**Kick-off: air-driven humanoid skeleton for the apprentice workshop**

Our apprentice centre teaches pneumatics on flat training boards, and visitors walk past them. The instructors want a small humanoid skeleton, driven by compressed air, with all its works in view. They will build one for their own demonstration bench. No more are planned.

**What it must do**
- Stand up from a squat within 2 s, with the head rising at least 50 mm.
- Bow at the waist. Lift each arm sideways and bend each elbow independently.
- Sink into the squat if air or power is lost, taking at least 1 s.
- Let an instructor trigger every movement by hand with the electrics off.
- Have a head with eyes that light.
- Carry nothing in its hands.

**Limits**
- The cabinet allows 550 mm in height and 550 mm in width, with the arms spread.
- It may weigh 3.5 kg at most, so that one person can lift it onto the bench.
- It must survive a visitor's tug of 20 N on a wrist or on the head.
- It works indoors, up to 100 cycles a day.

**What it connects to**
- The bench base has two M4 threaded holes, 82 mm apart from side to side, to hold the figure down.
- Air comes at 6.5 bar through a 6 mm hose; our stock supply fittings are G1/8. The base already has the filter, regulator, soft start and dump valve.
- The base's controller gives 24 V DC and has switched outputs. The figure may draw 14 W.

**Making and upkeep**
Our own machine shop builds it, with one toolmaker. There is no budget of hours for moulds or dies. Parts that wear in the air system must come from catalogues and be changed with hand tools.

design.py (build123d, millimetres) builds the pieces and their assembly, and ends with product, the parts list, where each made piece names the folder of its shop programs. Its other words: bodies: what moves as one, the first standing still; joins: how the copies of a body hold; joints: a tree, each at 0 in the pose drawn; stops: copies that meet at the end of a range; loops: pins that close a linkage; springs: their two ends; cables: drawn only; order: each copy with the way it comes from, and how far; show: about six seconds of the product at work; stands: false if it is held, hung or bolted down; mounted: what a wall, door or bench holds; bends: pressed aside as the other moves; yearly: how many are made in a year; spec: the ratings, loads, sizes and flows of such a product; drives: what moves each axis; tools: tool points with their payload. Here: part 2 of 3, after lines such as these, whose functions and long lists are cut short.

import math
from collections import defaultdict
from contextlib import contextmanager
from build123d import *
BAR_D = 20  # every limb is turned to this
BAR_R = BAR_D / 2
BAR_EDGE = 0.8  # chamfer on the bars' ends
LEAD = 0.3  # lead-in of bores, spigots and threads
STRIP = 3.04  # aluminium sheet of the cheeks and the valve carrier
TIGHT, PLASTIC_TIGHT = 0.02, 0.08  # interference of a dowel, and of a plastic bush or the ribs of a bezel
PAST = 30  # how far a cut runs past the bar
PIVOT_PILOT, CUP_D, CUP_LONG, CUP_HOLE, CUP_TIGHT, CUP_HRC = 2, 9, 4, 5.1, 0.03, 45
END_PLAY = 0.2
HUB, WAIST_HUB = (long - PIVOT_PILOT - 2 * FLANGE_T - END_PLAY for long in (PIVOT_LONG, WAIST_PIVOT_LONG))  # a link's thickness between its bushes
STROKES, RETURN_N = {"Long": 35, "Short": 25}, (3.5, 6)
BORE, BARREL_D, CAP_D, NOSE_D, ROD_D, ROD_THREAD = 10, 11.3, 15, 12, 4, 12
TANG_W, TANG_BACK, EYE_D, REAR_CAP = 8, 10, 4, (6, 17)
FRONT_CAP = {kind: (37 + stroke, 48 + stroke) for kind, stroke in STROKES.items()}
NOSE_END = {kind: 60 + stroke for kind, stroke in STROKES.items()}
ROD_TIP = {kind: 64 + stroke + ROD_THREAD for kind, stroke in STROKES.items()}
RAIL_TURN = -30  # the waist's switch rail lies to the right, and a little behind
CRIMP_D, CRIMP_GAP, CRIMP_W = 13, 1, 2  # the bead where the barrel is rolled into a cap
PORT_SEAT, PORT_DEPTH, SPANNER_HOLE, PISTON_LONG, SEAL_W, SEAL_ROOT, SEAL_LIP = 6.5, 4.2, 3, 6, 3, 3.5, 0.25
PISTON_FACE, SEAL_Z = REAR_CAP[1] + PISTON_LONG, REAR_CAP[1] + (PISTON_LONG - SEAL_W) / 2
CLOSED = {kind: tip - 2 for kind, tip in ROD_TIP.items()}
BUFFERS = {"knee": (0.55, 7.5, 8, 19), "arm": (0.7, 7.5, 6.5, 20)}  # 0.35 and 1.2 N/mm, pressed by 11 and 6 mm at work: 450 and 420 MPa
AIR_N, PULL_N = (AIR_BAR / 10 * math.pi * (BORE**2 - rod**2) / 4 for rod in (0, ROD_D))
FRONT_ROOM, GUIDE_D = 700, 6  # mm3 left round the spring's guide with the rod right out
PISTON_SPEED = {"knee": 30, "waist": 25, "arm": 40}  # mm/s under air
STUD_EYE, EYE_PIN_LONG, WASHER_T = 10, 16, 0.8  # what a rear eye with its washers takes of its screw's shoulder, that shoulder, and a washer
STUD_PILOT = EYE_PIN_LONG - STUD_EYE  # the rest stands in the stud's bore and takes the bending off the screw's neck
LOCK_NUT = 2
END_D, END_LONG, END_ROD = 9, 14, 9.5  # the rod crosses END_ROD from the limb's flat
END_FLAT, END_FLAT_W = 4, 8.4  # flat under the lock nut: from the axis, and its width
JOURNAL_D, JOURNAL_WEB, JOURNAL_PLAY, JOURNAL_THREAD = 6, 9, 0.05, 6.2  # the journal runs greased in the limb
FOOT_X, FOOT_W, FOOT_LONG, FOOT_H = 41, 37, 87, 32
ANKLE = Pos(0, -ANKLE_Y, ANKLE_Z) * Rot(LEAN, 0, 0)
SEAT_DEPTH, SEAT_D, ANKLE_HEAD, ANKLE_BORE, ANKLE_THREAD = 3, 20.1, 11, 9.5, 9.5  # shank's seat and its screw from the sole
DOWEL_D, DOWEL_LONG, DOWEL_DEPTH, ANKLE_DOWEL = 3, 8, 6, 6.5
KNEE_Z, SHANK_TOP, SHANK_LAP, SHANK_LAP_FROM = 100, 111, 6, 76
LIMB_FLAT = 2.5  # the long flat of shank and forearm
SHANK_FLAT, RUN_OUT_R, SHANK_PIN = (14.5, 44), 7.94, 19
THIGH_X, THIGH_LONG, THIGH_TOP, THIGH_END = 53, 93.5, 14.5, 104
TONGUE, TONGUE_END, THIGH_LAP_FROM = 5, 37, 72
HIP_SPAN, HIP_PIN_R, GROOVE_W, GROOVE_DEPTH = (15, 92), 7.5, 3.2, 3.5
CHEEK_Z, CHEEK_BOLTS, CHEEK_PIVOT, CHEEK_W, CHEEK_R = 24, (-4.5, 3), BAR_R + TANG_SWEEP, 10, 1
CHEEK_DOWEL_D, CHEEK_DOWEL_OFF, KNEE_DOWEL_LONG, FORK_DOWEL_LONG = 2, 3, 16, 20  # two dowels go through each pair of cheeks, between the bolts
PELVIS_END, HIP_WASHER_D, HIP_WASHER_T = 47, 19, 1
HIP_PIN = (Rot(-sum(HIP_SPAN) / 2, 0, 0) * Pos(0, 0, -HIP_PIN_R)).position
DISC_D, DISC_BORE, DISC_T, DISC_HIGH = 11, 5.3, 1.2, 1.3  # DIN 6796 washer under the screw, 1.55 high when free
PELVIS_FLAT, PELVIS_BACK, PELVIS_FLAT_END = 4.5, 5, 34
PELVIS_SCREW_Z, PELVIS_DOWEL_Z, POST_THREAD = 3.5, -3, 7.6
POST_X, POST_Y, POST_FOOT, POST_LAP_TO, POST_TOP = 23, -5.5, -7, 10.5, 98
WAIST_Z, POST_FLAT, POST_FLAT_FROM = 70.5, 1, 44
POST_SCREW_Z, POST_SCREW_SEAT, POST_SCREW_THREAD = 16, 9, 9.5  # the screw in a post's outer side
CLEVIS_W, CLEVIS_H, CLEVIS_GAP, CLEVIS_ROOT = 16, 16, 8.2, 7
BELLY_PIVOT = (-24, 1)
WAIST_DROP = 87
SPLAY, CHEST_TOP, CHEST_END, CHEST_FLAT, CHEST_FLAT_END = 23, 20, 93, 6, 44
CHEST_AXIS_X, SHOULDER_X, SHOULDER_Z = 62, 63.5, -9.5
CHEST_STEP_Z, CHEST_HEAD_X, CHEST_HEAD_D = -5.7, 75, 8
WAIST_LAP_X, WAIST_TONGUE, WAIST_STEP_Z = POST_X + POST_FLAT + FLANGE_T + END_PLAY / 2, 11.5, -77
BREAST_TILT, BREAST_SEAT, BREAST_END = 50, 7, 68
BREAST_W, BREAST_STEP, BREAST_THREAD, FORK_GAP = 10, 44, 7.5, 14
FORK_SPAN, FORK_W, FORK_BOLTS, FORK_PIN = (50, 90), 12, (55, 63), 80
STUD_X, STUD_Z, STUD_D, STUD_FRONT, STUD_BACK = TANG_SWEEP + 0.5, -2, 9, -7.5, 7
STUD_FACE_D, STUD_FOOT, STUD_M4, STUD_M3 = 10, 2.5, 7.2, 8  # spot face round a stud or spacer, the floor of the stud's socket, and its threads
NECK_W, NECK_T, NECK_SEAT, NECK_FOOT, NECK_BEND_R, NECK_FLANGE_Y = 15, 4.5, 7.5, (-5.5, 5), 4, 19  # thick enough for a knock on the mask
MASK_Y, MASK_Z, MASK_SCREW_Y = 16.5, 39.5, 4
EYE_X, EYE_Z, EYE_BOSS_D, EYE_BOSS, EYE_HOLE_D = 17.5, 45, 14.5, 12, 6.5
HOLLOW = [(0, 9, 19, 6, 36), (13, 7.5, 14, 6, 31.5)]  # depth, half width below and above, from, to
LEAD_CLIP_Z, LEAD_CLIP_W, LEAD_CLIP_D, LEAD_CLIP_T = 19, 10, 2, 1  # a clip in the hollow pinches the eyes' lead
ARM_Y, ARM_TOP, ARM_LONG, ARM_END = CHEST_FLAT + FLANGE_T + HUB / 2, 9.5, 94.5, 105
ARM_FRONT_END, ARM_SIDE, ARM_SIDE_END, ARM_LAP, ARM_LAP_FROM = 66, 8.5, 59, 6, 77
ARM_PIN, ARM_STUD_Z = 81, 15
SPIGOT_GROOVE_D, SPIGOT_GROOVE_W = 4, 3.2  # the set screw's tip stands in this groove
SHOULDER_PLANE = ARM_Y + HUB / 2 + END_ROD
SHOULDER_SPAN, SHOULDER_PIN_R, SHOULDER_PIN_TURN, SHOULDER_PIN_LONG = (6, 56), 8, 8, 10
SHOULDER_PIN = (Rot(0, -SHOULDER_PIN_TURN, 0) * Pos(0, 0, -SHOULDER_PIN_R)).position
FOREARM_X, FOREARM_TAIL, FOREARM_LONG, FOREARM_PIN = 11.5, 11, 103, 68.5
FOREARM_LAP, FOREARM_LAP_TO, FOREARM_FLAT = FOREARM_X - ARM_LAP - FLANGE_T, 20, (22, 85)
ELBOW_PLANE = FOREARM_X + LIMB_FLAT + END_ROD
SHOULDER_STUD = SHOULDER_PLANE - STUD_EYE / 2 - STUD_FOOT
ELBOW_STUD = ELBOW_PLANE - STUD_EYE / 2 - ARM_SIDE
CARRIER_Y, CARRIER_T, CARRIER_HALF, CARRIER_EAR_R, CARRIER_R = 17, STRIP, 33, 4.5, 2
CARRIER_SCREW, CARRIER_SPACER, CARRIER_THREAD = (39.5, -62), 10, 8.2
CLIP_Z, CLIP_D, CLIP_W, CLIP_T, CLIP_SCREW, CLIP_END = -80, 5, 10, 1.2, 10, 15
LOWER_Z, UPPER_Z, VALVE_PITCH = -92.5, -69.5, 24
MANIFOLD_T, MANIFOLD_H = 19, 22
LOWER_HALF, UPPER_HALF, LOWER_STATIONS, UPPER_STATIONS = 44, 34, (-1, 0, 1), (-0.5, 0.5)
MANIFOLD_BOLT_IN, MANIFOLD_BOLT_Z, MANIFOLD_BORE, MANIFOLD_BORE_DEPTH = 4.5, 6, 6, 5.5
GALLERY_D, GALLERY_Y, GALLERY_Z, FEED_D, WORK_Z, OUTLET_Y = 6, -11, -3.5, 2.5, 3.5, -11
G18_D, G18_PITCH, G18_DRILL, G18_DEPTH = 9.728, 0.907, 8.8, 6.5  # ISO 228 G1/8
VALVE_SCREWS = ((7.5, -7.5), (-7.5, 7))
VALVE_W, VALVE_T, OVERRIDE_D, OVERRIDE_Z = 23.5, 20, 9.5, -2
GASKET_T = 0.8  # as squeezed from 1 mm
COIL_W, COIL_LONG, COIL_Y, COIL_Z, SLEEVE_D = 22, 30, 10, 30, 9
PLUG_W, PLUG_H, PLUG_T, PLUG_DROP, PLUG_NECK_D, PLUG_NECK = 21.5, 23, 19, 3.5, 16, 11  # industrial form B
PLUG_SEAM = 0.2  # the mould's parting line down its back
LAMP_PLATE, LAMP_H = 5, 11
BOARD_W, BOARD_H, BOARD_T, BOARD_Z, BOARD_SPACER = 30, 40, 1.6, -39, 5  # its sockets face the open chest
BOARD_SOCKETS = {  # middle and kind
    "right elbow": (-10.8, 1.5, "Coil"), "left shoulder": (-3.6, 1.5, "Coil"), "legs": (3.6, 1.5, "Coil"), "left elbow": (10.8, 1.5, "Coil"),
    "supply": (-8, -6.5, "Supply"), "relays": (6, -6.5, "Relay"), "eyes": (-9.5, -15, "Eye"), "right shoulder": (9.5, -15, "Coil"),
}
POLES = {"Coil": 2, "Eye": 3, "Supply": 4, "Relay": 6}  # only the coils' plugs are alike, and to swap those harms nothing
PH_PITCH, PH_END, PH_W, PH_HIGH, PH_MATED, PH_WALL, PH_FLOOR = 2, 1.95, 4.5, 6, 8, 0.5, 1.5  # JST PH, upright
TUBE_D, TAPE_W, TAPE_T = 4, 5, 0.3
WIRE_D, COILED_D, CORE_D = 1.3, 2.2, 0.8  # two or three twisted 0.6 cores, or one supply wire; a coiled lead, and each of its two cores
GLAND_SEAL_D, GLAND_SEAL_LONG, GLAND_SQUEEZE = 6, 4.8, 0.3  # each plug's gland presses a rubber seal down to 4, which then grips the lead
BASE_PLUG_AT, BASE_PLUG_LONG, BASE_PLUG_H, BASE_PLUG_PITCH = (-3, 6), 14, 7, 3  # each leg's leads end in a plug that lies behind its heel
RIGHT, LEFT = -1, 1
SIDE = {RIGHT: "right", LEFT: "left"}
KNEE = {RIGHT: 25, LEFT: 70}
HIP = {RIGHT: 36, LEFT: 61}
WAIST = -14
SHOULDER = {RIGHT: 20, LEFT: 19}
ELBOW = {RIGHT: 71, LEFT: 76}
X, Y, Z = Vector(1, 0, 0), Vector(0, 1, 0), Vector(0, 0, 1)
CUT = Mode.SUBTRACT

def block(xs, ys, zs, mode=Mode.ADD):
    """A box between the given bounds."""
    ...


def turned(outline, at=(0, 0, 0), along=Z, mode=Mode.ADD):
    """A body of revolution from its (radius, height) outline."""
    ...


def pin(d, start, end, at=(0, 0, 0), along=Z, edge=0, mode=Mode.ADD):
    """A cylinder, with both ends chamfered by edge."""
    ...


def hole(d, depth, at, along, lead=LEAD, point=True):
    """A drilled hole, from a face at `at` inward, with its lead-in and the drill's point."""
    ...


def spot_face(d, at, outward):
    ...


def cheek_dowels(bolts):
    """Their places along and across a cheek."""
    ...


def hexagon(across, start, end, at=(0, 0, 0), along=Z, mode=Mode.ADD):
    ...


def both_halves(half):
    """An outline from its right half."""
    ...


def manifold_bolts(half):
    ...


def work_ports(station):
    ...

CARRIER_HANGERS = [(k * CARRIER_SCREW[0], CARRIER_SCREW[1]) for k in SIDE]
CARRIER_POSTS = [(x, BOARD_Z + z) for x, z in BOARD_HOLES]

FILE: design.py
# ---------------------------------------------------------------- bought: air
def cap_holes(cap):
    """A cap's port, and the holes for a pin spanner."""
    middle = sum(cap) / 2
    spot_face(9.4, (0, PORT_SEAT, middle), Y)
    hole(5, PORT_DEPTH, (0, PORT_SEAT, middle), -Y, 0, False)
    hole(2, PORT_SEAT, (0, PORT_SEAT, middle), -Y, 0, False)
    for k in SIDE:
        hole(SPANNER_HOLE, 2.5, (k * CAP_D / 2, 0, middle), -k * X, 0)


def make_cylinder_body(kind):
    front, nose = FRONT_CAP[kind], NOSE_END[kind]
    with BuildPart() as body:
        pin(NOSE_D, -TANG_BACK, REAR_CAP[0] + 1, edge=1)
        for k in SIDE:
            block((k * TANG_W / 2, k * PAST), (-PAST, PAST), (-PAST, REAR_CAP[0]), CUT)
        pin(BARREL_D, REAR_CAP[1] - 1, front[0] + 1)
        pin(NOSE_D, front[1] - 1, nose, edge=0.8)
        for cap, bead in ((REAR_CAP, REAR_CAP[1] + CRIMP_GAP), (front, front[0] - CRIMP_GAP - CRIMP_W)):
            pin(CAP_D, *cap, edge=0.8)
            pin(CRIMP_D, bead, bead + CRIMP_W, edge=0.5)
            cap_holes(cap)
        pin(EYE_D, -PAST, PAST, along=X, mode=CUT)
        pin(BORE, REAR_CAP[1], PISTON_FACE + STROKES[kind], mode=CUT)
        turned([(GUIDE_D / 2, PISTON_FACE), (BORE / 2, PISTON_FACE), (BORE / 2, front[0]), (GUIDE_D / 2, front[0])], mode=CUT)
        pin(3, sum(REAR_CAP) / 2 - 1.5, REAR_CAP[1], mode=CUT)
        pin(ROD_D + 0.4, PISTON_FACE, sum(front) / 2 + 1.5, mode=CUT)  # the front room's air passes along the rod
        pin(ROD_D + 0.1, PISTON_FACE, nose, mode=CUT)
    return body.part


def make_piston_rod(kind):
    with BuildPart() as rod:
        pin(BORE - 0.1, REAR_CAP[1], PISTON_FACE, edge=LEAD)
        turned([(SEAL_ROOT, SEAL_Z), (BORE, SEAL_Z), (BORE, SEAL_Z + SEAL_W), (SEAL_ROOT, SEAL_Z + SEAL_W)], mode=CUT)
        pin(ROD_D, REAR_CAP[1] + 1, ROD_TIP[kind], edge=LEAD)
    return rod.part


def make_piston_seal():
    z, r = SEAL_Z, BORE / 2 + SEAL_LIP
    with BuildPart() as cup:
        turned([(SEAL_ROOT, z), (3.9, z), (4.25, z + 1.6), (4.6, z), (r, z), (r, z + 1.2), (r - 0.4, z + SEAL_W), (SEAL_ROOT, z + SEAL_W)])
    return cup.part


def make_switch_rail():
    x, front = CAP_D / 2 + 1.5, FRONT_CAP["Short"]
    with BuildPart() as rail:
        pin(2.5, REAR_CAP[0] + 2, front[1], (x, 0, 0), edge=LEAD)
        for z in (REAR_CAP[1] + 4, front[0] - 6):  # band clips
            block((BORE / 2, x), (-1, 1), (z, z + 2))
            pin(BARREL_D + 1, z, z + 2)
        pin(BARREL_D, 0, front[1], mode=CUT)
    return rail.part


# fittings: thread, its length, body, height of the outlet's axis, the outlet's diameter and reach, tube
M5_BANJO, G18_BANJO, G18_ELBOW = (5, 4, 8.5, 5.5, 8, 15, TUBE_D), (G18_D, 5.5, 15, 7, 8.5, 16, TUBE_D), (G18_D, 5.5, 10, 17, 10, 9, 6)
STRAIGHT_HIGH, COLLAR_HIGH, TUBE_IN = 11, 3, 5
M5_SEAL, G18_SEAL = (5, 8, 0.5), (G18_D, 14, 1)  # captive sealing washers: bore, outside, thickness


def tube_seat(tube, at, along):
    """A push-in mouth: the tube's bore, and the groove that keeps the collar's claws."""
    r = tube / 2
    turned([(0, -TUBE_IN), (r + 0.05, -TUBE_IN), (r + 0.05, -3), (r + 1.2, -3), (r + 1.2, -1.5), (r + 0.7, -1.5), (r + 0.7, 0), (0, 0)], at, along, CUT)


def make_straight_fitting():
    with BuildPart() as fitting:
        hexagon(8, 0, STRAIGHT_HIGH)
        pin(5, -4, 1, edge=LEAD)
        pin(2.5, -PAST, PAST, mode=CUT)
        tube_seat(TUBE_D, (0, 0, STRAIGHT_HIGH), Z)
    return fitting.part


def make_collar(tube=TUBE_D):
    r = tube / 2
    with BuildPart() as collar:
        turned([(r + 0.05, -2.5), (r + 1.15, -2.5), (r + 1.15, -1.5), (r + 0.68, -1.5), (r + 0.68, 0), (r + 1.2, 0), (r + 1.2, 1.8), (r + 1.8, 1.8), (r + 1.8, COLLAR_HIGH), (r + 0.05, COLLAR_HIGH)])
    return collar.part


def make_banjo_body(sizes):
    thread, _, body, high, outlet, reach, tube = sizes
    with BuildPart() as banjo:
        pin(body, 0, 2 * high - 0.5, edge=0.6)
        pin(outlet - 0.2, 0, reach, (0, 0, high), X, edge=0.5)
        pin(thread, -PAST, PAST, mode=CUT)
        pin(2.5, 0, reach, (0, 0, high), X, mode=CUT)
        tube_seat(tube, (reach, 0, high), X)
    return banjo.part


def make_banjo_bolt(sizes):
    thread, long, body, high = sizes[:4]
    top = 2 * high - 0.5
    with BuildPart() as bolt:
        pin(thread, -long, top + 1, edge=LEAD)
        pin(body - 1.5, top, top + 3, edge=0.5)
        hexagon(3, top + 1, top + 3, mode=CUT)
        pin(2.5, -long, high + 2, mode=CUT)
        pin(2, 0, PAST, (0, 0, high), X, mode=CUT)
    return bolt.part


def make_inlet_elbow():
    thread, long, body, high, outlet, reach, tube = G18_ELBOW
    with BuildPart() as elbow:
        pin(thread, -long, 1, edge=0.6)
        hexagon(15, 0, 4)
        hexagon(body, 4, 11)
        pin(body - 1, 10, high + outlet / 2 + 0.5, edge=1)
        pin(outlet + 0.4, -4, reach, (0, 0, high), X, edge=0.6)
        pin(4, -long, high + 1, mode=CUT)
        pin(4, 0, reach, (0, 0, high), X, mode=CUT)
        tube_seat(tube, (reach, 0, high), X)
    return elbow.part


BARB_BODY, BARB_HIGH, BARB_D, BARB_LONG, BARB_TURN = 7, 5, 2.5, 5, 110


def make_barb_elbow():
    with BuildPart() as elbow:
        pin(5, -4, 1, edge=LEAD)
        pin(BARB_BODY, 0, BARB_HIGH + 2.5, edge=0.5)
        pin(BARB_D, 0, BARB_BODY / 2 + BARB_LONG, (0, 0, BARB_HIGH), X)
        pin(2.5, -4, BARB_HIGH + 1.5, mode=CUT)
        pin(1.5, 0, PAST, (0, 0, BARB_HIGH), X, mode=CUT)
    return elbow.part


def make_vent():
    with BuildPart() as vent:
        pin(5, -4, 1, edge=LEAD)
        hexagon(6, 0, 2)
        pin(4.5, 1, 8, edge=0.4)
        pin(1.5, -4, 8, mode=CUT)
    return vent.part


Y_STEM, Y_LEGS, Y_APART, Y_D = 12, 11, 8, 8


def make_y_piece():
    with BuildPart() as piece:
        pin(Y_D - 0.6, -2, Y_STEM, edge=0.6)
        for z, wide in ((-Y_LEGS, Y_APART), (-1.5, Y_APART), (3.5, 0.5)):
            with BuildSketch(Plane.XY.offset(z)):
                SlotCenterToCenter(wide, Y_D)
        loft(ruled=True)
        pin(2.5, -3, Y_STEM, mode=CUT)
        pin(2, -Y_APART / 2, Y_APART / 2, (0, 0, -3), X, mode=CUT)
        pin(TUBE_D + 0.1, Y_STEM - TUBE_IN, Y_STEM, mode=CUT)
        for k in SIDE:
            pin(2.5, -Y_LEGS, -1.5, (k * Y_APART / 2, 0, 0), mode=CUT)
            pin(TUBE_D + 0.1, -Y_LEGS, TUBE_IN - Y_LEGS, (k * Y_APART / 2, 0, 0), mode=CUT)
    return piece.part


# ---------------------------------------------------------------- bought: valves and electrics
VALVE_BACK, VALVE_SEAT_Z, VALVE_HEAD = GASKET_T + VALVE_T, 1.5, 15


def valve_ways(depth, works):
    for x, z in ((0, GALLERY_Z), *((x, WORK_Z) for x in works)):
        hole(FEED_D, depth, (x, 0, z), Y, 0, False)
    for x, z in VALVE_SCREWS:
        hole(3.2, PAST, (x, 0, z), Y, 0)


def make_valve_gasket(works=(0,)):
    with BuildPart() as gasket:
        block((-VALVE_W / 2 + 1, VALVE_W / 2 - 1), (0, GASKET_T), (-MANIFOLD_H / 2 + 0.5, MANIFOLD_H / 2 - 0.5))
        valve_ways(GASKET_T, works)
    return gasket.part


def make_valve_body(works=(0,)):
    with BuildPart() as body:
        block((-VALVE_W / 2, VALVE_W / 2), (GASKET_T, VALVE_BACK), (-MANIFOLD_H / 2, MANIFOLD_H / 2))
        chamfer(body.faces().sort_by(Axis.Y)[-1].edges(), 0.6)
        valve_ways(COIL_Y + 1, works)
        pin(1.5, GALLERY_Z, VALVE_SEAT_Z, (0, COIL_Y, 0), mode=CUT)  # the orifice that the plunger shuts
        pin(7, VALVE_SEAT_Z, PAST, (0, COIL_Y, 0), mode=CUT)
        if len(works) > 1:  # the 4/2 valve's second seat is left undrawn
            pin(1.5, 0, works[1], (0, COIL_Y, WORK_Z), X, mode=CUT)
        for x, z in VALVE_SCREWS:
            spot_face(6, (x, VALVE_HEAD, z), Y)
        spot_face(OVERRIDE_D, (0, VALVE_BACK - 3, OVERRIDE_Z), Y)
        with BuildSketch(Plane.XZ.offset(-VALVE_BACK)):
            with Locations((4, 6.5)):
                SlotOverall(12, 4.5)
        extrude(amount=2, mode=CUT)
    return body.part


def make_valve_override():
    with BuildPart() as button:
        pin(OVERRIDE_D, VALVE_BACK - 3, VALVE_BACK + 1, (0, 0, OVERRIDE_Z), Y, edge=0.4)
        block((-PAST, PAST), (VALVE_BACK, PAST), (OVERRIDE_Z - 0.5, OVERRIDE_Z + 0.5), CUT)
    return button.part


def make_valve_sleeve():
    start, end, axis = COIL_Z - COIL_LONG / 2, COIL_Z + COIL_LONG / 2, (0, COIL_Y, 0)
    with BuildPart() as sleeve:
        pin(14, MANIFOLD_H / 2, start, axis)
        pin(SLEEVE_D, start, end, axis)
        pin(13, end, end + 4, axis, edge=0.8)  # vented cap
        pin(7, 0, COIL_Z + 1, axis, mode=CUT)
        pin(1.5, 0, end + 4, axis, mode=CUT)
    return sleeve.part


def make_valve_plunger():
    with BuildPart() as plunger:
        pin(6.4, VALVE_SEAT_Z, COIL_Z, (0, COIL_Y, 0), edge=0.6)
    return plunger.part


def blades(y0, y1, mode):
    """The three contacts of a form B plug, round its screw."""
    for x in (-5.5, 5.5):
        block((x - 0.4, x + 0.4), (y0, y1), (-3, 3), mode)
    block((-3, 3), (y0, y1), (5.6, 6.4), mode)


def make_valve_coil():
    """Like the plug and the lamp block, it has its origin at the plug's screw, on the coil's back."""
    with BuildPart() as coil:
        block((-COIL_W / 2, COIL_W / 2), (-COIL_W, 0), (PLUG_DROP - COIL_LONG / 2, PLUG_DROP + COIL_LONG / 2))
        fillet(coil.edges().filter_by(Axis.Z).group_by(Axis.Y)[0], 5)
        pin(SLEEVE_D, -PAST, PAST, (0, -COIL_W / 2, 0), mode=CUT)
        hole(3, 6, (0, 0, 0), -Y, 0, False)
        blades(0, 4, Mode.ADD)
    return coil.part


def make_plug():
    with BuildPart() as plug:
        block((-PLUG_W / 2, PLUG_W / 2), (0, PLUG_T), (-PLUG_H / 2, PLUG_H / 2))
        chamfer(plug.faces().sort_by(Axis.Y)[-1].edges(), 1.5)
        pin(PLUG_NECK_D, -PLUG_H / 2 - PLUG_NECK, -PLUG_H / 2 + 1, (0, PLUG_T / 2, 0), edge=0.8)
        block((-PLUG_SEAM, PLUG_SEAM), (PLUG_T, PLUG_T + PLUG_SEAM), (1.5 - PLUG_H / 2, PLUG_H / 2 - 1.5))
        pin(4, -PAST, -PLUG_H / 2 - PLUG_NECK + 4, (0, PLUG_T / 2, 0), mode=CUT)
        hole(3.2, PAST, (0, 0, 0), Y, 0)
        spot_face(6, (0, PLUG_T - 4, 0), Y)
        blades(0, 4.2, CUT)
    return plug.part


PLUG_MOUTH = -PLUG_H / 2 - PLUG_NECK - 5


def make_plug_gland():
    with BuildPart() as gland:
        hexagon(13, PLUG_MOUTH, PLUG_MOUTH + 4, (0, PLUG_T / 2, 0))
        pin(11, PLUG_MOUTH + 3, PLUG_MOUTH + 5, (0, PLUG_T / 2, 0))
        pin(4, -PAST, 0, (0, PLUG_T / 2, 0), mode=CUT)
        pin(GLAND_SEAL_D, PLUG_MOUTH + 1, 0, (0, PLUG_T / 2, 0), mode=CUT)
    return gland.part


def make_gland_seal(lead):
    with BuildPart() as seal:
        pin(GLAND_SEAL_D, PLUG_MOUTH + 1, PLUG_MOUTH + 1 + GLAND_SEAL_LONG, (0, PLUG_T / 2, 0))
        pin(lead - GLAND_SQUEEZE, -PAST, 0, (0, PLUG_T / 2, 0), mode=CUT)
    return seal.part


LAMP_AT = (0, LAMP_PLATE + PLUG_T, PLUG_H / 2 + 0.5 + LAMP_H / 2)


def make_lamp_block():
    top = PLUG_H / 2 + 0.5 + LAMP_H
    with BuildPart() as lamp:
        block((-COIL_W / 2, COIL_W / 2), (0, LAMP_PLATE + PLUG_T), (-PLUG_H / 2, top))
        chamfer(lamp.faces().sort_by(Axis.Y)[-1].edges(), 1)
        block((-PAST, PAST), (LAMP_PLATE, PAST), (-PAST, top - LAMP_H), CUT)
        hole(3.2, PAST, (0, 0, 0), Y, 0)
        hole(4, 2, LAMP_AT, -Y, 0, False)
        blades(0, 4.2, CUT)
        blades(LAMP_PLATE, LAMP_PLATE + 4, Mode.ADD)
    return lamp.part


def make_lamp_lens():
    with BuildPart() as lens:
        turned([(0, -2), (2, -2), (2, 0.5), (1.2, 1.4), (0, 1.6)], LAMP_AT, Y)
    return lens.part


def make_eye_bezel():
    r, root = (EYE_HOLE_D + PLASTIC_TIGHT) / 2, EYE_HOLE_D / 2 - 0.25
    barbs = [corner for z in (-6, -4, -2) for corner in ((root, z), (r, z + 0.6), (r, z + 1.6), (root, z + 1.6))]
    with BuildPart() as bezel:
        turned([(2.5, -6), *barbs, (root, 0), (4.5, 0), (4.5, 1.2), (3.6, 2), (2.5, 2)])
    return bezel.part


def make_eye_lamp():
    with BuildPart() as lamp:
        pin(5, -6, 1.5)
        with Locations((0, 0, 1.5)):
            Sphere(2.5)
        for k in SIDE:
            pin(0.5, -8, -5, (k * 1.27, 0, 0))
    return lamp.part


def ph_box(kind, less, start, end, mode=Mode.ADD):
    """A PH connector's outline, made smaller by `less` all round."""
    x, y = (POLES[kind] - 1) * PH_PITCH / 2 + PH_END - less, PH_W / 2 - less
    block((-x, x), (-y, y), (start, end), mode)


def make_board_socket(kind):
    key = (POLES[kind] - 1) * PH_PITCH / 2 - PH_WALL
    with BuildPart() as socket:
        ph_box(kind, 0, 0, PH_HIGH)
        ph_box(kind, PH_WALL, PH_FLOOR, PH_HIGH, CUT)
        block((-key, key), (0, PAST), (PH_FLOOR, PH_HIGH), CUT)  # keyway
    return socket.part


def make_board_plug(kind):
    key = (POLES[kind] - 1) * PH_PITCH / 2 - PH_WALL - JOURNAL_PLAY
    with BuildPart() as plug:
        ph_box(kind, PH_WALL + JOURNAL_PLAY, PH_FLOOR, PH_HIGH)
        ph_box(kind, 0, PH_HIGH, PH_MATED)
        block((-key, key), (0, PH_W / 2), (PH_FLOOR, PH_HIGH))
        ph_box(kind, 2 * PH_WALL, PH_MATED - 3, PH_MATED, CUT)  # the wires' way in
    return plug.part


def base_pole(column, row):
    """The mouth of a contact, on the plug's wire side; columns count from the middle."""
    return column * BASE_PLUG_PITCH, 0, BASE_PLUG_H / 2 + (row - 0.5) * BASE_PLUG_PITCH


def make_base_plug(columns):
    half = columns * BASE_PLUG_PITCH / 2 + 0.5
    with BuildPart() as plug:
        block((-half, half), (0, BASE_PLUG_LONG), (0, BASE_PLUG_H))
        block((-1.5, 1.5), (2, BASE_PLUG_LONG - 2), (BASE_PLUG_H, BASE_PLUG_H + 1.5))  # latch and key
        for column in (n - (columns - 1) / 2 for n in range(columns)):
            for row in range(2):
                hole(2.2, 5, base_pole(column, row), Y, 0, False)
                hole(WIRE_D, BASE_PLUG_LONG, base_pole(column, row), Y, 0, False)
    return plug.part


def tape(flats):
    """A turn of tape round a limb, which lies over the wires on its +y side."""
    with BuildPart() as band:
        with BuildSketch():
            with BuildSketch(mode=Mode.PRIVATE) as wrapped:
                Circle(BAR_R)
                if flats:
                    Rectangle(2 * flats, 2 * BAR_D, mode=Mode.INTERSECT)
            touch = BAR_R * math.cos(math.radians(40)), BAR_R * math.sin(math.radians(40))
            side = (flats, math.sqrt(BAR_R**2 - flats**2)) if flats else touch[::-1]
            with BuildSketch(mode=Mode.PRIVATE) as inside:
                add(wrapped.sketch)
                Polygon(*both_halves([side, (1.6, BAR_R + 1.9)]), align=None)
            add(offset(inside.sketch, TAPE_T, mode=Mode.PRIVATE))
            add(inside.sketch, mode=CUT)
        extrude(amount=TAPE_W)
    return band.part


# ---------------------------------------------------------------- the links' frames, from the right foot
def spot(frame, x=0, y=0, z=0):
    return (frame * Pos(x, y, z)).position


def way(frame, direction):
    return (frame * Pos(direction)).position - frame.position


def seat(frame, origin, z, x=None):
    """A place on a link: origin, z and x in that link's coordinates."""
    return frame * Location(Plane(origin, x_dir=x, z_dir=z))


def outward(k):
    """Turns a piece whose +x is outward to side k."""
    return Rot(0, 0, 0 if k == LEFT else 180)


SHANK, THIGH, ARM, FOREARM = {}, {}, {}, {}
SHANK[RIGHT] = Pos(-FOOT_X, 0, 0) * ANKLE
THIGH[RIGHT] = SHANK[RIGHT] * Pos(FOOT_X - THIGH_X, 0, KNEE_Z) * Rot(-KNEE[RIGHT], 0, 0) * Pos(0, 0, THIGH_LONG)
PELVIS = THIGH[RIGHT] * Pos(THIGH_X, 0, 0) * Rot(HIP[RIGHT], 0, 0)
THIGH[LEFT] = PELVIS * Rot(-HIP[LEFT], 0, 0) * Pos(THIGH_X, 0, 0)
SHANK[LEFT] = THIGH[LEFT] * Pos(FOOT_X - THIGH_X, 0, -THIGH_LONG) * Rot(KNEE[LEFT], 0, 0) * Pos(0, 0, -KNEE_Z)
FOOT = {k: SHANK[k] * ANKLE.inverse() for k in SIDE}
TRUNK = PELVIS * Pos(0, POST_Y, WAIST_Z) * Rot(WAIST, 0, 0) * Pos(0, 0, WAIST_DROP)
BREAST = TRUNK * Rot(-BREAST_TILT, 0, 0)
MASK = TRUNK * Pos(0, MASK_Y, MASK_Z)
VALVE_FACE = CARRIER_Y + CARRIER_T + MANIFOLD_T
UPPER, LOWER = TRUNK * Pos(0, VALVE_FACE, UPPER_Z), TRUNK * Pos(0, VALVE_FACE, LOWER_Z) * Rot(0, 180, 0)
BOARD = seat(TRUNK, (0, CARRIER_Y - BOARD_SPACER, BOARD_Z), -Y, X)
SOCKET = {name: BOARD * Pos(x, y, BOARD_T) for name, (x, y, _) in BOARD_SOCKETS.items()}
LEAD_CLIP = seat(MASK, (0, -HOLLOW[-1][0], LEAD_CLIP_Z), Y, -X)
CLIP = seat(TRUNK, (0, CARRIER_Y, CLIP_Z), -Y, X)
BASE_PLUG = {k: FOOT[k] * Pos(k * BASE_PLUG_AT[0], BASE_PLUG_AT[1], 0) * Rot(0, 0, -90 * k) for k in SIDE}
SHOULDER_LAP = {k: seat(TRUNK, (k * SHOULDER_X, CHEST_FLAT, SHOULDER_Z), Y) for k in SIDE}
for k in SIDE:
    ARM[k] = TRUNK * Pos(k * SHOULDER_X, ARM_Y, SHOULDER_Z) * Rot(0, -k * SHOULDER[k], 0)
    FOREARM[k] = ARM[k] * Pos(k * FOREARM_X, 0, -ARM_LONG) * Rot(-ELBOW[k], 0, 0)

# ---------------------------------------------------------------- copies, in their order of assembly
PLACES, BODIES, ORDER, COILS, OUTLETS = defaultdict(list), {"right shank": []}, [[]], {}, {}
JOINS, JOINTS, STOPS, LOOPS, DRIVES, SPRINGS, BENDS, TAPES = [], [], [], [], [], [], [], []


def copy(piece, body, place):
    PLACES[piece].append(place)
    name = f"{piece}-{len(PLACES[piece])}"
    BODIES.setdefault(body, []).append(name)
    return name


def step(names, direction=None, travel=30, **words):
    ORDER[-1].append({"put": names, **({"from": list(direction), "travel": travel} if direction else {}), **words})


def put(piece, body, place, direction=Z, travel=30):
    """One copy, which comes in from that direction of its own."""
    name = copy(piece, body, place)
    step([name], way(place, direction) if ORDER[-1] else None, travel)
    return name


@contextmanager
def aside(name, direction, travel=40):
    """Builds a group beside the robot, then brings it in."""
    ORDER.append([])
    yield
    steps = ORDER.pop()
    first = not ORDER[-1]
    ORDER[-1].append({"group": name, "steps": steps})
    step([f"@{name}"], None if first else direction, travel)


def pressed(piece, body, place, into, direction=Z):
    name = put(piece, body, place, direction, 20)
    JOINS.append([name, into, "press"])
    return name


def bushes(body, link, frame, at, along, long, piece="Bush"):
    for origin, z in ((Vector(at), -along), (Vector(at) + along * long, along)):
        pressed(piece, body, seat(frame, origin, z), link)


def pivot_screw(piece, body, face):
    """A main pivot's screw, in the cup whose rim lies at `face`."""
    put(piece, body, face * Pos(0, 0, -PIVOT_PILOT))


def fitting(kind, parts, seal, body, port, reach, name=None):
    """Screws a push-in fitting down on its seal, and notes where its tube leaves; its collar stands at reach."""
    place = port * Pos(0, 0, seal[2])
    names = [*(copy(f"{kind} {part}", body, place) for part in parts), copy(f"{kind} seal", body, port), copy(f"{kind} collar", body, place * reach)]
    step(names, way(place, Z), 15)
    OUTLETS[name] = (body, place * reach)


def straight(body, place, name=None, kind="Throttle"):
    fitting(kind, ["fitting"], M5_SEAL, body, place, Pos(0, 0, STRAIGHT_HIGH), name)


def sideways(sizes):
    return Location(Plane((sizes[5], 0, sizes[3]), z_dir=X))


def banjo(body, place, name, kind="Banjo"):
    fitting(kind, ["body", "bolt"], M5_SEAL, body, place, sideways(M5_BANJO), name)


def hinge(name, on, moves, at, axis, **words):
    JOINTS.append({"name": name, "type": "hinge", "on": on, "moves": moves, "at": list(at), "axis": list(axis), **words})


def rod_force(duty, run):
    """What the air gives with the rod that far out: the waist's pull, or a limb's push less its spring and any air that is shut in."""
    if duty == "waist":
        return PULL_N
    stroke, ring = STROKES["Long"], math.pi * (BORE**2 - ROD_D**2) / 4
    shut_in_bar = ring * run / (FRONT_ROOM + ring * (stroke - run)) if duty == "knee" else 0
    return AIR_N - RETURN_N[0] - (RETURN_N[1] - RETURN_N[0]) * run / stroke - ring * shut_in_bar / 10


def cylinder(name, on, moves, centre, axis, pivot, end, ports, kind, outlet=None, end_piece="Rod end", end_side=None, stop=None):
    """The joint `name`, and the cylinder that drives it from pivot (on the fixed link) to end (on the moving one, or the other way round).
    It runs its whole stroke, unless the joint meets a stop of its own that many degrees on."""
    closed, stroke, nose, label, duty = CLOSED[kind], STROKES[kind], NOSE_END[kind], name.capitalize(), "arm" if outlet else name.split()[-1]
    (pivot_body, pivot), (end_body, end) = pivot, end
    long, along = (end - pivot).length, (end - pivot).normalized()
    across = axis if along.cross(axis).dot(ports) > 0 else -axis
    frame = Location(Plane(pivot, x_dir=across, z_dir=along))
    barrel, rod, out = f"{name} barrel", f"{name} rod", Pos(0, 0, long - closed)
    unit = [copy(f"{kind} cylinder", barrel, frame), copy(f"{kind} piston rod", rod, frame * out), copy(f"{kind} piston seal", rod, frame * out)]
    if name == "waist":  # this one comes with a rail, which carries no switch
        unit.append(copy("Switch rail", barrel, frame * Rot(0, 0, RAIL_TURN)))
    step(unit)
    nut_z = long - END_FLAT - LOCK_NUT
    if duty in BUFFERS:
        free = BUFFERS[duty][-1]
        fitted = round(min(nut_z - nose, free), 2)
        COILS[f"{label} spring"] = (*BUFFERS[duty], fitted)
        spring = put(f"{label} spring", rod, frame * Pos(0, 0, nut_z - fitted))
        if fitted < free:  # a buffer: the nose presses it only in the last part of the return
            SPRINGS.append({"copy": spring, "from": [barrel, list(spot(frame, z=nose))], "to": [rod, list(spot(frame, z=nut_z))]})
        else:  # clear of the nose, it stands on the nut
            BENDS.append([spring, unit[0]])
            JOINS.append([spring, f"Rod nut-{len(PLACES['Rod nut']) + 1}", "rests"])
    put("Rod nut", rod, frame * Pos(0, 0, nut_z), travel=15)
    put(end_piece, rod, Location(Plane(end - end_side * END_ROD * (end_piece == "Rod end"), x_dir=-along, z_dir=end_side)), -X, 15)
    rear, front = (seat(frame, (0, PORT_SEAT, sum(span) / 2), Y, outlet or X) for span in (REAR_CAP, FRONT_CAP[kind]))
    if duty == "arm":
        banjo(barrel, rear, name)
        put("Vent", barrel, front, travel=15)
    else:
        straight(barrel, rear, name)
    if duty == "knee":
        straight(barrel, front, kind="Check")
    if duty == "waist":
        elbow = front * Pos(0, 0, M5_SEAL[2]) * Rot(0, 0, BARB_TURN)
        step([copy("Barb elbow", barrel, elbow), copy("Barb seal", barrel, front)], way(front, Z), 15)
        OUTLETS["waist front"] = (barrel, seat(elbow, (BARB_BODY / 2 + BARB_LONG, 0, BARB_HIGH), X))
    # the two links and the cylinder make a triangle
    fixed, moving = (pivot, end) if pivot_body == on else (end, pivot)
    a, b = ((p - centre) - axis * (p - centre).dot(axis) for p in (fixed, moving))
    corner = lambda side: math.acos((a.length**2 + b.length**2 - side**2) / (2 * a.length * b.length))
    sense = math.copysign(1, a.cross(b).dot(axis))
    if stop:
        stroke = math.sqrt(a.length**2 + b.length**2 - 2 * a.length * b.length * math.cos(corner(long) + sense * math.radians(stop))) - closed
    else:
        STOPS.append({"joint": f"{name} stroke", "at": closed + stroke - long, "between": [unit[1], unit[0]]})
    ends = sorted(sense * math.degrees(corner(side) - corner(long)) for side in (closed, closed + stroke))
    runs = [stroke * (n + 0.5) / 20 for n in range(20)]
    torques = [rod_force(duty, run) * a.length * b.length * math.sin(corner(closed + run)) / (closed + run) / 1000 for run in runs]
    lever = stroke / math.radians(ends[1] - ends[0])
    rated, speed = sum(rod_force(duty, run) for run in runs) / len(runs) * lever / 1000, PISTON_SPEED[duty] / lever
    hinge(name, on, moves, centre, axis, range=[math.ceil(round(10 * ends[0], 3)) / 10, math.floor(round(10 * ends[1], 3)) / 10])
    hinge(f"{name} swivel", pivot_body, barrel, pivot, axis)
    JOINTS.append({"name": f"{name} stroke", "type": "slide", "on": barrel, "moves": rod, "at": list(spot(frame, z=nose)), "axis": list(along), "range": [closed - long, closed + stroke - long]})
    LOOPS.append({"between": [rod, end_body], "at": list(end), "axis": list(axis)})
    DRIVES.append({"joint": name, "by": unit[:2], "rated": round(rated, 2), "peak": round(max(torques), 2), "speed": round(math.degrees(speed))})


def keep_rod_end(name, frame, at, side):
    """Washer and screw behind a rod end whose shoulder lies at `at`."""
    place = seat(frame, Vector(at) - side * (JOURNAL_WEB + END_PLAY), -side)
    put("Large washer", f"{name} rod", place)
    put("Screw M3x6", f"{name} rod", place * Pos(0, 0, WASHER_T))


def through_bolt(screw, body, frame, at, side, grip, nut="Nut M3"):
    put(screw, body, seat(frame, Vector(at) + side * grip / 2, side))
    put(nut, body, seat(frame, Vector(at) - side * grip / 2, -side))


def eye_pin(body, frame, at, side, grip):
    """A cylinder's rear pivot through two cheeks."""
    put("Eye pin", body, seat(frame, Vector(at) + side * (grip / 2 - EYE_PIN_LONG), side))
    for piece, out in (("Large washer", 0), ("Lock nut M3", WASHER_T)):
        put(piece, body, seat(frame, Vector(at) - side * (grip / 2 + out), -side))


@contextmanager
def on_stud(body, end):
    """A cylinder's rear pivot on the end of a stud, with a washer on each side of its eye."""
    put("Eye washer", body, end * Pos(0, 0, END_PLAY / 2))
    yield
    put("Eye washer", body, end * Pos(0, 0, STUD_EYE - WASHER_T - END_PLAY / 2))
    put("Stud screw", body, end * Pos(0, 0, -STUD_PILOT))

def build_leg(k):
    side, out = SIDE[k], k * X
    shank_body, thigh_body, knee = f"{side} shank", f"{side} thigh", f"{side} knee"
    foot = put("Foot", shank_body, FOOT[k])
    pressed("Dowel", shank_body, SHANK[k] * Pos(-k * ANKLE_DOWEL, 0, -SEAT_DEPTH - DOWEL_LONG / 2), foot)
    shank = put("Shank", shank_body, SHANK[k] * outward(k))
    put("Screw M5x16", shank_body, seat(SHANK[k], (0, 0, -ANKLE_HEAD), -Z), travel=40)
    lap = seat(SHANK[k], (k * SHANK_LAP, 0, KNEE_Z), out)
    pressed("Pivot cup", shank_body, lap, shank)
    with aside(thigh_body, way(THIGH[k], out)):
        thigh = put(f"{side.capitalize()} thigh", thigh_body, THIGH[k])
        bushes(thigh_body, thigh, THIGH[k], (-k * TONGUE, 0, -THIGH_LONG), out, HUB)
        for y, z in cheek_dowels(CHEEK_BOLTS):
            pressed("Knee dowel", thigh_body, seat(THIGH[k], (k * KNEE_DOWEL_LONG / 2, y, z - CHEEK_Z), -out), thigh)
    pivot_screw("Pivot screw", shank_body, lap)
    on, moves = (shank_body, thigh_body)[::-k]
    with aside(f"{knee} cylinder", way(THIGH[k], out)):
        pivot, end = spot(THIGH[k], 0, CHEEK_PIVOT, -CHEEK_Z), spot(SHANK[k], k * (LIMB_FLAT + END_ROD), 0, SHANK_PIN)
        cylinder(knee, on, moves, spot(THIGH[k], z=-THIGH_LONG), out, (thigh_body, pivot), (shank_body, end), way(THIGH[k], Y), "Long", end_side=out)
    keep_rod_end(knee, SHANK[k], (k * LIMB_FLAT, 0, SHANK_PIN), out)
    for s in SIDE:
        put("Eye washer", thigh_body, seat(THIGH[k], (s * (TANG_W / 2 + 0.1), CHEEK_PIVOT, -CHEEK_Z), s * X))
        put("Knee cheek", thigh_body, seat(THIGH[k], (s * (TONGUE + STRIP / 2) - STRIP / 2, 0, -CHEEK_Z), X, Y), s * Z)
    eye_pin(thigh_body, THIGH[k], (0, CHEEK_PIVOT, -CHEEK_Z), out, 2 * (TONGUE + STRIP))
    for y in CHEEK_BOLTS:
        through_bolt("Screw M3x20", thigh_body, THIGH[k], (0, y, -CHEEK_Z), out, 2 * (TONGUE + STRIP))
    for piece, z in (("Hip tape", THIGH_TOP - BAR_EDGE - TAPE_W), ("Tape band", -67.5)):
        TAPES.append((piece, thigh_body, THIGH[k] * Pos(0, 0, z) * Rot(0, 0, 180), thigh))
    TAPES.extend(("Tape band", shank_body, SHANK[k] * Pos(0, 0, z), shank) for z in (2, 65))
    return thigh


def build_arm(k, stop_pin):
    side, out = SIDE[k], k * X
    upper, lower, shoulder, elbow = f"{side} upper arm", f"{side} forearm", f"{side} shoulder", f"{side} elbow"
    with aside(f"{side} arm", way(TRUNK, Y)):
        arm = put(upper.capitalize(), upper, ARM[k])
        bushes(upper, arm, ARM[k], (0, -HUB / 2, 0), Y, HUB)
        bushes(upper, arm, ARM[k], (k * ARM_LAP, 0, -ARM_LONG), -out, HUB)
        put("Elbow stud", upper, seat(ARM[k], (k * ARM_SIDE, 0, -ARM_STUD_Z), out))
        put("Set screw", upper, seat(ARM[k], (0, SPIGOT_GROOVE_D / 2 + 4, -ARM_STUD_Z), Y))
        lap = seat(FOREARM[k], (-k * FOREARM_LAP, 0, 0), -out)
        with aside(lower, way(ARM[k], out)):
            pressed("Pivot cup", lower, lap, put("Forearm", lower, FOREARM[k] * outward(k)))
        pivot_screw("Pivot screw", lower, lap)
        with on_stud(upper, seat(ARM[k], (k * (ARM_SIDE + ELBOW_STUD), 0, -ARM_STUD_Z), out)), aside(f"{elbow} cylinder", way(ARM[k], out)):
            pivot, end = spot(ARM[k], k * ELBOW_PLANE, 0, -ARM_STUD_Z), spot(FOREARM[k], k * (LIMB_FLAT + END_ROD), 0, -FOREARM_PIN)
            cylinder(elbow, upper, lower, FOREARM[k].position, way(ARM[k], -X), (upper, pivot), (lower, end), way(ARM[k], -Y), "Long", Vector(k, 0, -4), end_side=way(ARM[k], out))
        keep_rod_end(elbow, FOREARM[k], (k * LIMB_FLAT, 0, -FOREARM_PIN), out)
    pivot_screw("Pivot screw", "trunk", SHOULDER_LAP[k])
    raised = SHOULDER_SPAN[1] - SHOULDER[k]
    STOPS.append({"joint": shoulder, "at": raised, "between": [stop_pin, arm]})
    with on_stud("trunk", seat(TRUNK, (k * STUD_X, STUD_FOOT + SHOULDER_STUD, STUD_Z), Y)), aside(f"{shoulder} cylinder", way(TRUNK, Y)):
        pivot, end = spot(TRUNK, k * STUD_X, SHOULDER_PLANE, STUD_Z), spot(ARM[k], 0, HUB / 2 + END_ROD, -ARM_PIN)
        cylinder(shoulder, "trunk", upper, ARM[k].position, way(TRUNK, -k * Y), ("trunk", pivot), (upper, end), way(TRUNK, Z), "Long", k * X, end_side=way(TRUNK, Y), stop=raised)
    keep_rod_end(shoulder, ARM[k], (0, HUB / 2, -ARM_PIN), Y)


def build_trunk():
    put("Shoulder bar", "trunk", TRUNK)
    posts, shoulder_pins = [], {}
    for k, side in SIDE.items():
        with aside(f"{side} flank", way(TRUNK, k * X)):
            frame = PELVIS * Pos(k * POST_X, POST_Y, 0)
            posts.append(put(f"{side.capitalize()} post", "pelvis", frame))
            bushes("pelvis", posts[-1], frame, (k * POST_FLAT, 0, WAIST_Z), -k * X, WAIST_HUB, "Short bush")
            put("Screw M4x8", "pelvis", seat(frame, (k * POST_SCREW_SEAT, 0, POST_SCREW_Z), k * X))
            lap = seat(TRUNK, (k * WAIST_LAP_X, 0, -WAIST_DROP), -k * X)
            with aside(f"{side} chest bar", k * X):
                bar = put(f"{side.capitalize()} chest bar", "trunk", TRUNK * Pos(k * CHEST_AXIS_X, 0, SHOULDER_Z) * Rot(0, k * SPLAY, 0))
                for face in (lap, SHOULDER_LAP[k]):
                    pressed("Pivot cup", "trunk", face, bar)
                foot = (k * (SHOULDER_X + SHOULDER_PIN.X), CHEST_FLAT - DOWEL_DEPTH, SHOULDER_Z + SHOULDER_PIN.Z)
                shoulder_pins[k] = pressed("Stop pin", "trunk", seat(TRUNK, foot, Y), bar)
            pivot_screw("Waist screw", "trunk", lap)
        put("Screw M4x20", "trunk", seat(TRUNK, (k * CHEST_HEAD_X, 0, 0), k * X))
        put("Shoulder stud", "trunk", seat(TRUNK, (k * STUD_X, STUD_FOOT, STUD_Z), Y))
        put("Screw M4x16", "trunk", seat(TRUNK, (k * STUD_X, STUD_FRONT, STUD_Z), -Y))
    with aside("breastbone", way(BREAST, -Z)):
        bone = put("Breastbone", "trunk", BREAST)
        for s, y in cheek_dowels(FORK_BOLTS):
            pressed("Fork dowel", "trunk", seat(BREAST, (-FORK_DOWEL_LONG / 2, y, -s), X), bone)
    with aside("head", way(BREAST, Z)):
        mask = put("Mask", "trunk", MASK)
        for k in SIDE:
            eye = seat(MASK, (k * EYE_X, -EYE_BOSS, EYE_Z), -Y, X)
            names = [copy("Eye bezel", "trunk", eye), copy("Eye lamp", "trunk", eye)]
            step(names, way(eye, Z), 20)
            JOINS.extend(([names[0], mask, "press"], [*names, "press"]))
        JOINS.append([put("Lead clip", "trunk", LEAD_CLIP), mask, "glue"])
        put("Neck", "trunk", TRUNK, -Z)
        put("Screw M3x10", "trunk", seat(MASK, (0, -MASK_SCREW_Y, -NECK_T), -Z), travel=12)
    put("Screw M4x25", "trunk", BREAST * Pos(0, 0, NECK_SEAT + NECK_T), travel=40)
    with aside("pelvis", way(PELVIS, Y)):
        bar = put("Pelvis bar", "pelvis", PELVIS)
        for x in (-POST_X, 0, POST_X):
            pressed("Dowel", "pelvis", seat(PELVIS, (x, DOWEL_LONG / 2 - PELVIS_FLAT, PELVIS_DOWEL_Z), -Y), bar)
        hip_pins = {k: pressed("Dowel", "pelvis", seat(PELVIS, HIP_PIN + k * X * (PELVIS_END - DOWEL_LONG / 2), k * X), bar) for k in SIDE}
    pivot, end = spot(PELVIS, 0, *BELLY_PIVOT), spot(BREAST, z=-FORK_PIN)
    with aside("waist cylinder", way(PELVIS, -Y)):
        cylinder("waist", "pelvis", "trunk", spot(TRUNK, z=-WAIST_DROP), X, ("pelvis", pivot), ("trunk", end), way(PELVIS, -Y), "Short", end_piece="Fork trunnion", end_side=X)
        put("Belly clevis", "pelvis", PELVIS, Y)
        eye_pin("pelvis", PELVIS, (0, *BELLY_PIVOT), -X, CLEVIS_W)
    for x in (-POST_X, 0, POST_X):
        put("Screw M4x16", "pelvis", seat(PELVIS, (x, PELVIS_BACK, PELVIS_SCREW_Z), Y))
    for k in SIDE:
        put("Fork cheek", "trunk", seat(BREAST, (k * FORK_GAP / 2, 0, 0), k * X, -Z), travel=10)
    for s in FORK_BOLTS:
        through_bolt("Screw M3x25", "trunk", BREAST, (0, 0, -s), -X, FORK_GAP + 2 * STRIP, "Lock nut M3")
    return hip_pins, shoulder_pins


GLANDS = {}


def build_valve(row, x, name, lamp):
    station, kind = row * Pos(x, 0, 0), "Leg valve" if name == "legs" else "Valve"
    socket = TRUNK * Pos((TRUNK.inverse() * station * Pos(0, COIL_Y + COIL_W / 2, COIL_Z)).position) * Pos(0, 0, -PLUG_DROP)
    parts = [copy(f"{kind} {part}", "trunk", station) for part in ("body", "gasket", "override", "sleeve", "plunger")]
    step([*parts, copy(f"{kind} coil", "trunk", socket)], way(row, Y))
    for dx, z in VALVE_SCREWS:
        put("Valve screw", "trunk", seat(station, (dx, VALVE_HEAD, z), Y))
    if lamp:
        names = [copy(piece, "trunk", socket) for piece in ("Lamp block", "Lamp lens")]
        step(names, way(row, Y))
        JOINS.append([*names, "press"])
    plug = socket * Pos(0, LAMP_PLATE * lamp, 0)
    seal = "Wide gland seal" if name == "right shoulder" else "Gland seal"
    step([copy(piece, "trunk", plug) for piece in ("Plug", "Plug gland", seal)], way(row, Y))
    put("Plug screw" if lamp else "Valve screw", "trunk", seat(plug, (0, PLUG_T - 4, 0), Y))
    GLANDS[name] = seat(plug, (0, PLUG_T / 2, PLUG_MOUTH), -Z)


def build_pack():
    plate = seat(TRUNK, (0, CARRIER_Y + CARRIER_T, 0), -Y, X)
    rows = (
        ("Lower manifold", LOWER, LOWER_HALF, zip(LOWER_STATIONS, ("right shoulder", "legs", "left shoulder"))),
        ("Upper manifold", UPPER, UPPER_HALF, zip(UPPER_STATIONS, ("right elbow", "left elbow"))),
    )
    put("Valve carrier", "trunk", plate)
    for piece, row, half, stations in rows:
        with aside(piece.lower(), way(TRUNK, Y)):
            put(piece, "trunk", row)
            stations = list(stations)
            for s, name in stations:
                ports = [(x, OUTLET_Y, MANIFOLD_H / 2) for x in work_ports(s)]
                if s:
                    banjo("trunk", seat(row, ports[0], Z, (math.copysign(2, s), 1, 0)), f"{name} valve", "Outlet")
                else:
                    straight("trunk", seat(row, ports[0], Z, Y), "bow valve")
                    banjo("trunk", seat(row, ports[1], Z, -Y), f"{name} valve", "Leg outlet")
            for s, name in stations:
                build_valve(row, s * VALVE_PITCH, name, s != 0)
            link = seat(row, (half, GALLERY_Y, GALLERY_Z), X, Y if row is UPPER else Vector(0, 2, -1))
            fitting("Link banjo", ["body", "bolt"], G18_SEAL, "trunk", link, sideways(G18_BANJO), piece)
            if row is LOWER:
                fitting("Inlet", ["elbow"], G18_SEAL, "trunk", seat(row, (-half, GALLERY_Y, GALLERY_Z), -X, Y), sideways(G18_ELBOW), "inlet")
        for x in manifold_bolts(half):
            grip = MANIFOLD_T - MANIFOLD_BORE_DEPTH + CARRIER_T
            through_bolt("Screw M3x20", "trunk", row, (x, -MANIFOLD_BORE_DEPTH - grip / 2, MANIFOLD_BOLT_Z), Y, grip)
    for x, z in CARRIER_POSTS:
        put("Board spacer", "trunk", seat(TRUNK, (x, CARRIER_Y, z), -Y))
    with aside("board", way(BOARD, Z)):
        board = put("Wiring board", "trunk", BOARD)
        for name, (_, _, kind) in BOARD_SOCKETS.items():
            JOINS.append([put(f"{kind} socket", "trunk", SOCKET[name], travel=10), board, "solder"])
    for x, z in CARRIER_POSTS:
        put("Screw M3x10", "trunk", seat(TRUNK, (x, CARRIER_Y - BOARD_SPACER - BOARD_T, z), -Y))
    for name, (_, _, kind) in BOARD_SOCKETS.items():
        put(f"{kind} lead plug", "trunk", SOCKET[name])
    put("Cable clip", "trunk", CLIP)
    for piece, z in (("Large washer", 2 * CLIP_T), ("Screw M3x6", 2 * CLIP_T + WASHER_T)):
        put(piece, "trunk", CLIP * Pos(CLIP_SCREW, 0, z))


HIP_PINS, SHOULDER_PINS = build_trunk()
for k in SIDE:
    build_arm(k, SHOULDER_PINS[k])
for x, z in CARRIER_HANGERS:
    put("Carrier spacer", "trunk", seat(TRUNK, (x, CARRIER_Y - CARRIER_SPACER, z), Y))
with aside("valve pack", way(TRUNK, Y), 80):
    build_pack()
for x, z in CARRIER_HANGERS:
    put("Screw M4x20", "trunk", seat(TRUNK, (x, CARRIER_Y + CARRIER_T, z), Y))
for k, side in SIDE.items():
    washer = put("Hip washer", "pelvis", seat(PELVIS, (k * PELVIS_END, 0, 0), k * X, HIP_PIN))
    with aside(f"{side} leg", k * X):
        thigh = build_leg(k)
    put("Disc spring", "pelvis", seat(PELVIS, (k * (THIGH_X + TONGUE), 0, 0), k * X))
    put("Screw M5x16", "pelvis", seat(PELVIS, (k * (THIGH_X + TONGUE + DISC_HIGH), 0, 0), k * X))
    on, moves = (f"{side} thigh", "pelvis")[::-k]
    hinge(f"{side} hip", on, moves, THIGH[k].position, -k * X, range=[limit - HIP[k] for limit in HIP_SPAN], holds_by=[washer, thigh])
    STOPS.extend({"joint": f"{side} hip", "at": limit - HIP[k], "between": [HIP_PINS[k], thigh]} for limit in HIP_SPAN)
Y_PLACES = [TRUNK * Pos(0, 43, -171) * Rot(0, 0, 90), TRUNK * Pos(0, 39, -197)]  # they hang free on their tubes, and are counted with the pelvis
for place in Y_PLACES:
    put("Y piece", "pelvis", place, -Z)
for k, piece in ((RIGHT, "Supply plug"), (LEFT, "Relay plug")):
    put(piece, f"{SIDE[k]} shank", BASE_PLUG[k], Y)
for piece, body, place, onto in TAPES:  # wound last, over the wires
    JOINS.append([copy(piece, body, place), onto, "glue"])
    step(JOINS[-1][:1], in_place="wound")

# ---------------------------------------------------------------- tubes and leads
CABLES = []


def on(body, frame, *points):
    return [(body, spot(frame, *point), None) for point in points]


def trunk(*points, k=1, body="trunk"):
    return on(body, TRUNK, *((k * x, y, z) for x, y, z in points))


def leave(body, mouth, inside, straight):
    """A cable's first stations: it starts inside a mouth and leaves it square."""
    return [(body, spot(mouth, z=z), way(mouth, Z)) for z in (-inside, straight)]


def enter(stations):
    return [(body, point, -direction) for body, point, direction in reversed(stations)]


def port(name):
    return leave(*OUTLETS[name], TUBE_IN - 1, COLLAR_HIGH + 1)


def y_port(n, k=0):
    """The stem (k = 0) or a leg of a Y piece."""
    return leave("pelvis", seat(Y_PLACES[n], (k * Y_APART / 2, 0, -Y_LEGS), -Z) if k else Y_PLACES[n] * Pos(0, 0, Y_STEM), TUBE_IN - 1, 1)


def board_port(name, dx=0):
    return leave("trunk", SOCKET[name] * Pos(dx, 0, PH_MATED), 2.5, 0.5)


def coiled(stations, radius, pitch, quarters=0):
    """Winds a lead about the smooth line through these stations; a second lead begins some quarter turns further round."""
    line = Edge.make_spline([point for _, point, _ in stations])
    count, turns, across = 4 * round(line.length / pitch), [], X
    for i in range(count + 1):
        centre, along = line.position_at(i / count), line.tangent_at(i / count)
        across = (across - along * across.dot(along)).normalized()
        out = (across, along.cross(across), -across, across.cross(along))[(i + quarters) % 4]
        body = min(stations, key=lambda station: (station[1] - centre).length)[0]
        turns.append((body, centre + out * radius, (along.cross(out) * 2 * math.pi * radius + along * pitch).normalized()))
    return turns


def cable(d, finish, *runs):
    stations = [station for run in runs for station in run]
    through = []
    for i, (body, point, direction) in enumerate(stations):
        if direction is None:
            direction = ((point - stations[i - 1][1]).normalized() + (stations[i + 1][1] - point).normalized()).normalized()
        through.append([body, [round(v, 2) for v in point], [round(v, 3) for v in direction]])
    CABLES.append({"d": d, "finish": finish, "through": through})


RED, GREEN, YELLOW, BLUE, WHITE, DARK = "#e0301e plastic", "#4fa883 plastic", "#d8b030 plastic", "#3a4a80 plastic", "#e8e0c8 plastic", "black rubber"
ELBOW_LOOP = {RIGHT: ((70, 38, -11), (90, 23, 13)), LEFT: ((59, 40, -7), (76, 22, 12))}
KNEE_LOOP = {RIGHT: ((7, 44, -225), (20, 68, -230), (49, 63, -208)), LEFT: ((7, 43, -225), (26, 60, -235), (50, 52, -212))}  # with slack for the hips and the squat
for k, side in SIDE.items():
    cross = 2.3 * k  # the two shoulder tubes pass each other behind the neck
    cable(TUBE_D, RED, port(f"{side} elbow valve"), trunk((46, 42, -39), ELBOW_LOOP[k][0], k=k), trunk(ELBOW_LOOP[k][1], k=k, body=f"{side} upper arm"), enter(port(f"{side} elbow")))
    cable(TUBE_D, RED, port(f"{SIDE[-k]} shoulder valve"), trunk((58, 64, -82), (42, 80, -38), (14, 78 + cross, -8 + cross), k=k), enter(port(f"{SIDE[-k]} shoulder")))
    cable(TUBE_D, RED, y_port(1, k), trunk(*KNEE_LOOP[k][:-1], k=k, body="pelvis"), trunk(KNEE_LOOP[k][-1], k=k, body=f"{side} knee barrel"), enter(port(f"{side} knee")))
cable(TUBE_D, GREEN, port("Lower manifold"), trunk((-30, 66, -76), (22, 66, -76)), enter(port("Upper manifold")))
# the legs' tube loops forward, clear of the coils, and back over the pelvis bar; the loop opens as the trunk bows, with 25 mm to spare
cable(TUBE_D, RED, port("legs valve"), trunk((-5, -4, -116), (-5, -7, -128), (-5, 1, -139), (-3, 32, -141), body="pelvis"), enter(y_port(0)))
cable(  # to the waist's front port, with a sag for the bow
    TUBE_D, "black plastic", port("bow valve"), trunk((3, 23, -134)), trunk((7, 5, -148), (12, -6, -154), body="pelvis"),
    trunk((17, -24, -155), (17, -35, -145), body="waist barrel"), enter(leave(*OUTLETS["waist front"], BARB_LONG - 1, 1)),
)
cable(TUBE_D, RED, y_port(0, -1)[:1], enter(y_port(1))[1:])
cable(TUBE_D, RED, y_port(0, 1), trunk((0, 48, -205), (0, 40, -213), (0, 26, -213), (0, -20, -191), body="pelvis"), trunk((0, -33, -173), body="waist barrel"), enter(port("waist")))


def through_the_clip(name, across, forward, dx=0):
    """From a plug of the board, down over the plugs below it, and through its place in the clip."""
    x, up, _ = BOARD_SOCKETS[name]
    bend = 3 * (COILED_D if name in ("eyes", "right shoulder") else WIRE_D)
    over = [("trunk", spot(SOCKET[name], dx, -bend, PH_MATED + 0.5 + bend), way(BOARD, -Y))]
    held = [("trunk", spot(CLIP, across, y, CLIP_D / 2 + CLIP_T + forward), way(CLIP, -Y)) for y in (CLIP_W / 2 + 1, -CLIP_W / 2 - 1)]
    return board_port(name, dx) + over + trunk(((x + dx) / 2 + across, 4 - forward, -67)) + held


def down_the_carrier(name, x, across, forward, dx=0):
    return through_the_clip(name, across, forward, dx) + trunk((x / 2, 14 - forward, -95), (x, 14 - forward, -105))


def gland(name):
    return enter(leave("trunk", GLANDS[name], 8, 1))


for k, name, finish in ((RIGHT, "right elbow", RED), (LEFT, "left elbow", YELLOW)):
    curl = coiled(trunk((4.5, 67, -99), (4.5, 67, -86), k=k), 3.2, 4.5)
    cable(WIRE_D, finish, down_the_carrier(name, 13.5 * k, 1.1 * k, -1.5), trunk((12, 24, -116), (12, 58, -118), (12, 66, -108), (11, 68, -103), k=k), curl, gland(name))
cable(WIRE_D, DARK, down_the_carrier("legs", 11.5, 0, -1.8), trunk((12, 24, -124), (12, 52, -140), (8, 62, -160)), gland("legs"))
cable(WIRE_D, DARK, down_the_carrier("left shoulder", -11.5, 0, -0.6), trunk((-12, 24, -124), (-12, 52, -140), (-17, 67, -160)), gland("left shoulder"))
cable(
    COILED_D, DARK, through_the_clip("right shoulder", 1.4, 0), trunk((3, 10, -96), (6, 5, -104)),
    coiled(trunk((6, 0, -112), (16, -5, -138), (22, -4, -158), (28, 10, -174), (37, 33, -171), (42, 45, -150), body="pelvis") + trunk((42, 48, -126)), 4.6, 2.6),
    trunk((40, 62, -122), (38, 74, -140), (34, 74, -160)), gland("right shoulder"),
)
EYES_END = [("trunk", spot(LEAD_CLIP, 0, y, LEAD_CLIP_T + LEAD_CLIP_D / 2), way(LEAD_CLIP, Y)) for y in (-4, 6)]
cable(
    COILED_D, DARK, through_the_clip("eyes", -1.4, 0), trunk((-3, 11, -96), (-2, 3, -103)),
    coiled(trunk((-2, -4, -98), (-4, -10, -70), (-7, -12, -32)), 4.6, 6.5), trunk((-4, -4, -20), (-3, 8, -14.5), (0, 17, -6), (0, 18, 4)),
    coiled(trunk((-3, 23, 12), (-5, 27, 28), (-5, 26, 44)), 4.6, 7), on("trunk", MASK, (0, -3, 9)), EYES_END,
)
for k in SIDE:  # the lamps' inner wires are joined at the lead's end, which puts the two in series
    for leg, bow in ((-1.27, -2), (1.27, 2.5)):
        lamp = enter(leave("trunk", seat(MASK, (k * (EYE_X + leg), 8 - EYE_BOSS, EYE_Z), Y), 0, 1))
        cable(CORE_D, WHITE, EYES_END[1:], on("trunk", MASK, (k * (5 + bow), -5, 31), (k * (12 + bow), 0.5, 39.5 - bow / 2)), lamp)
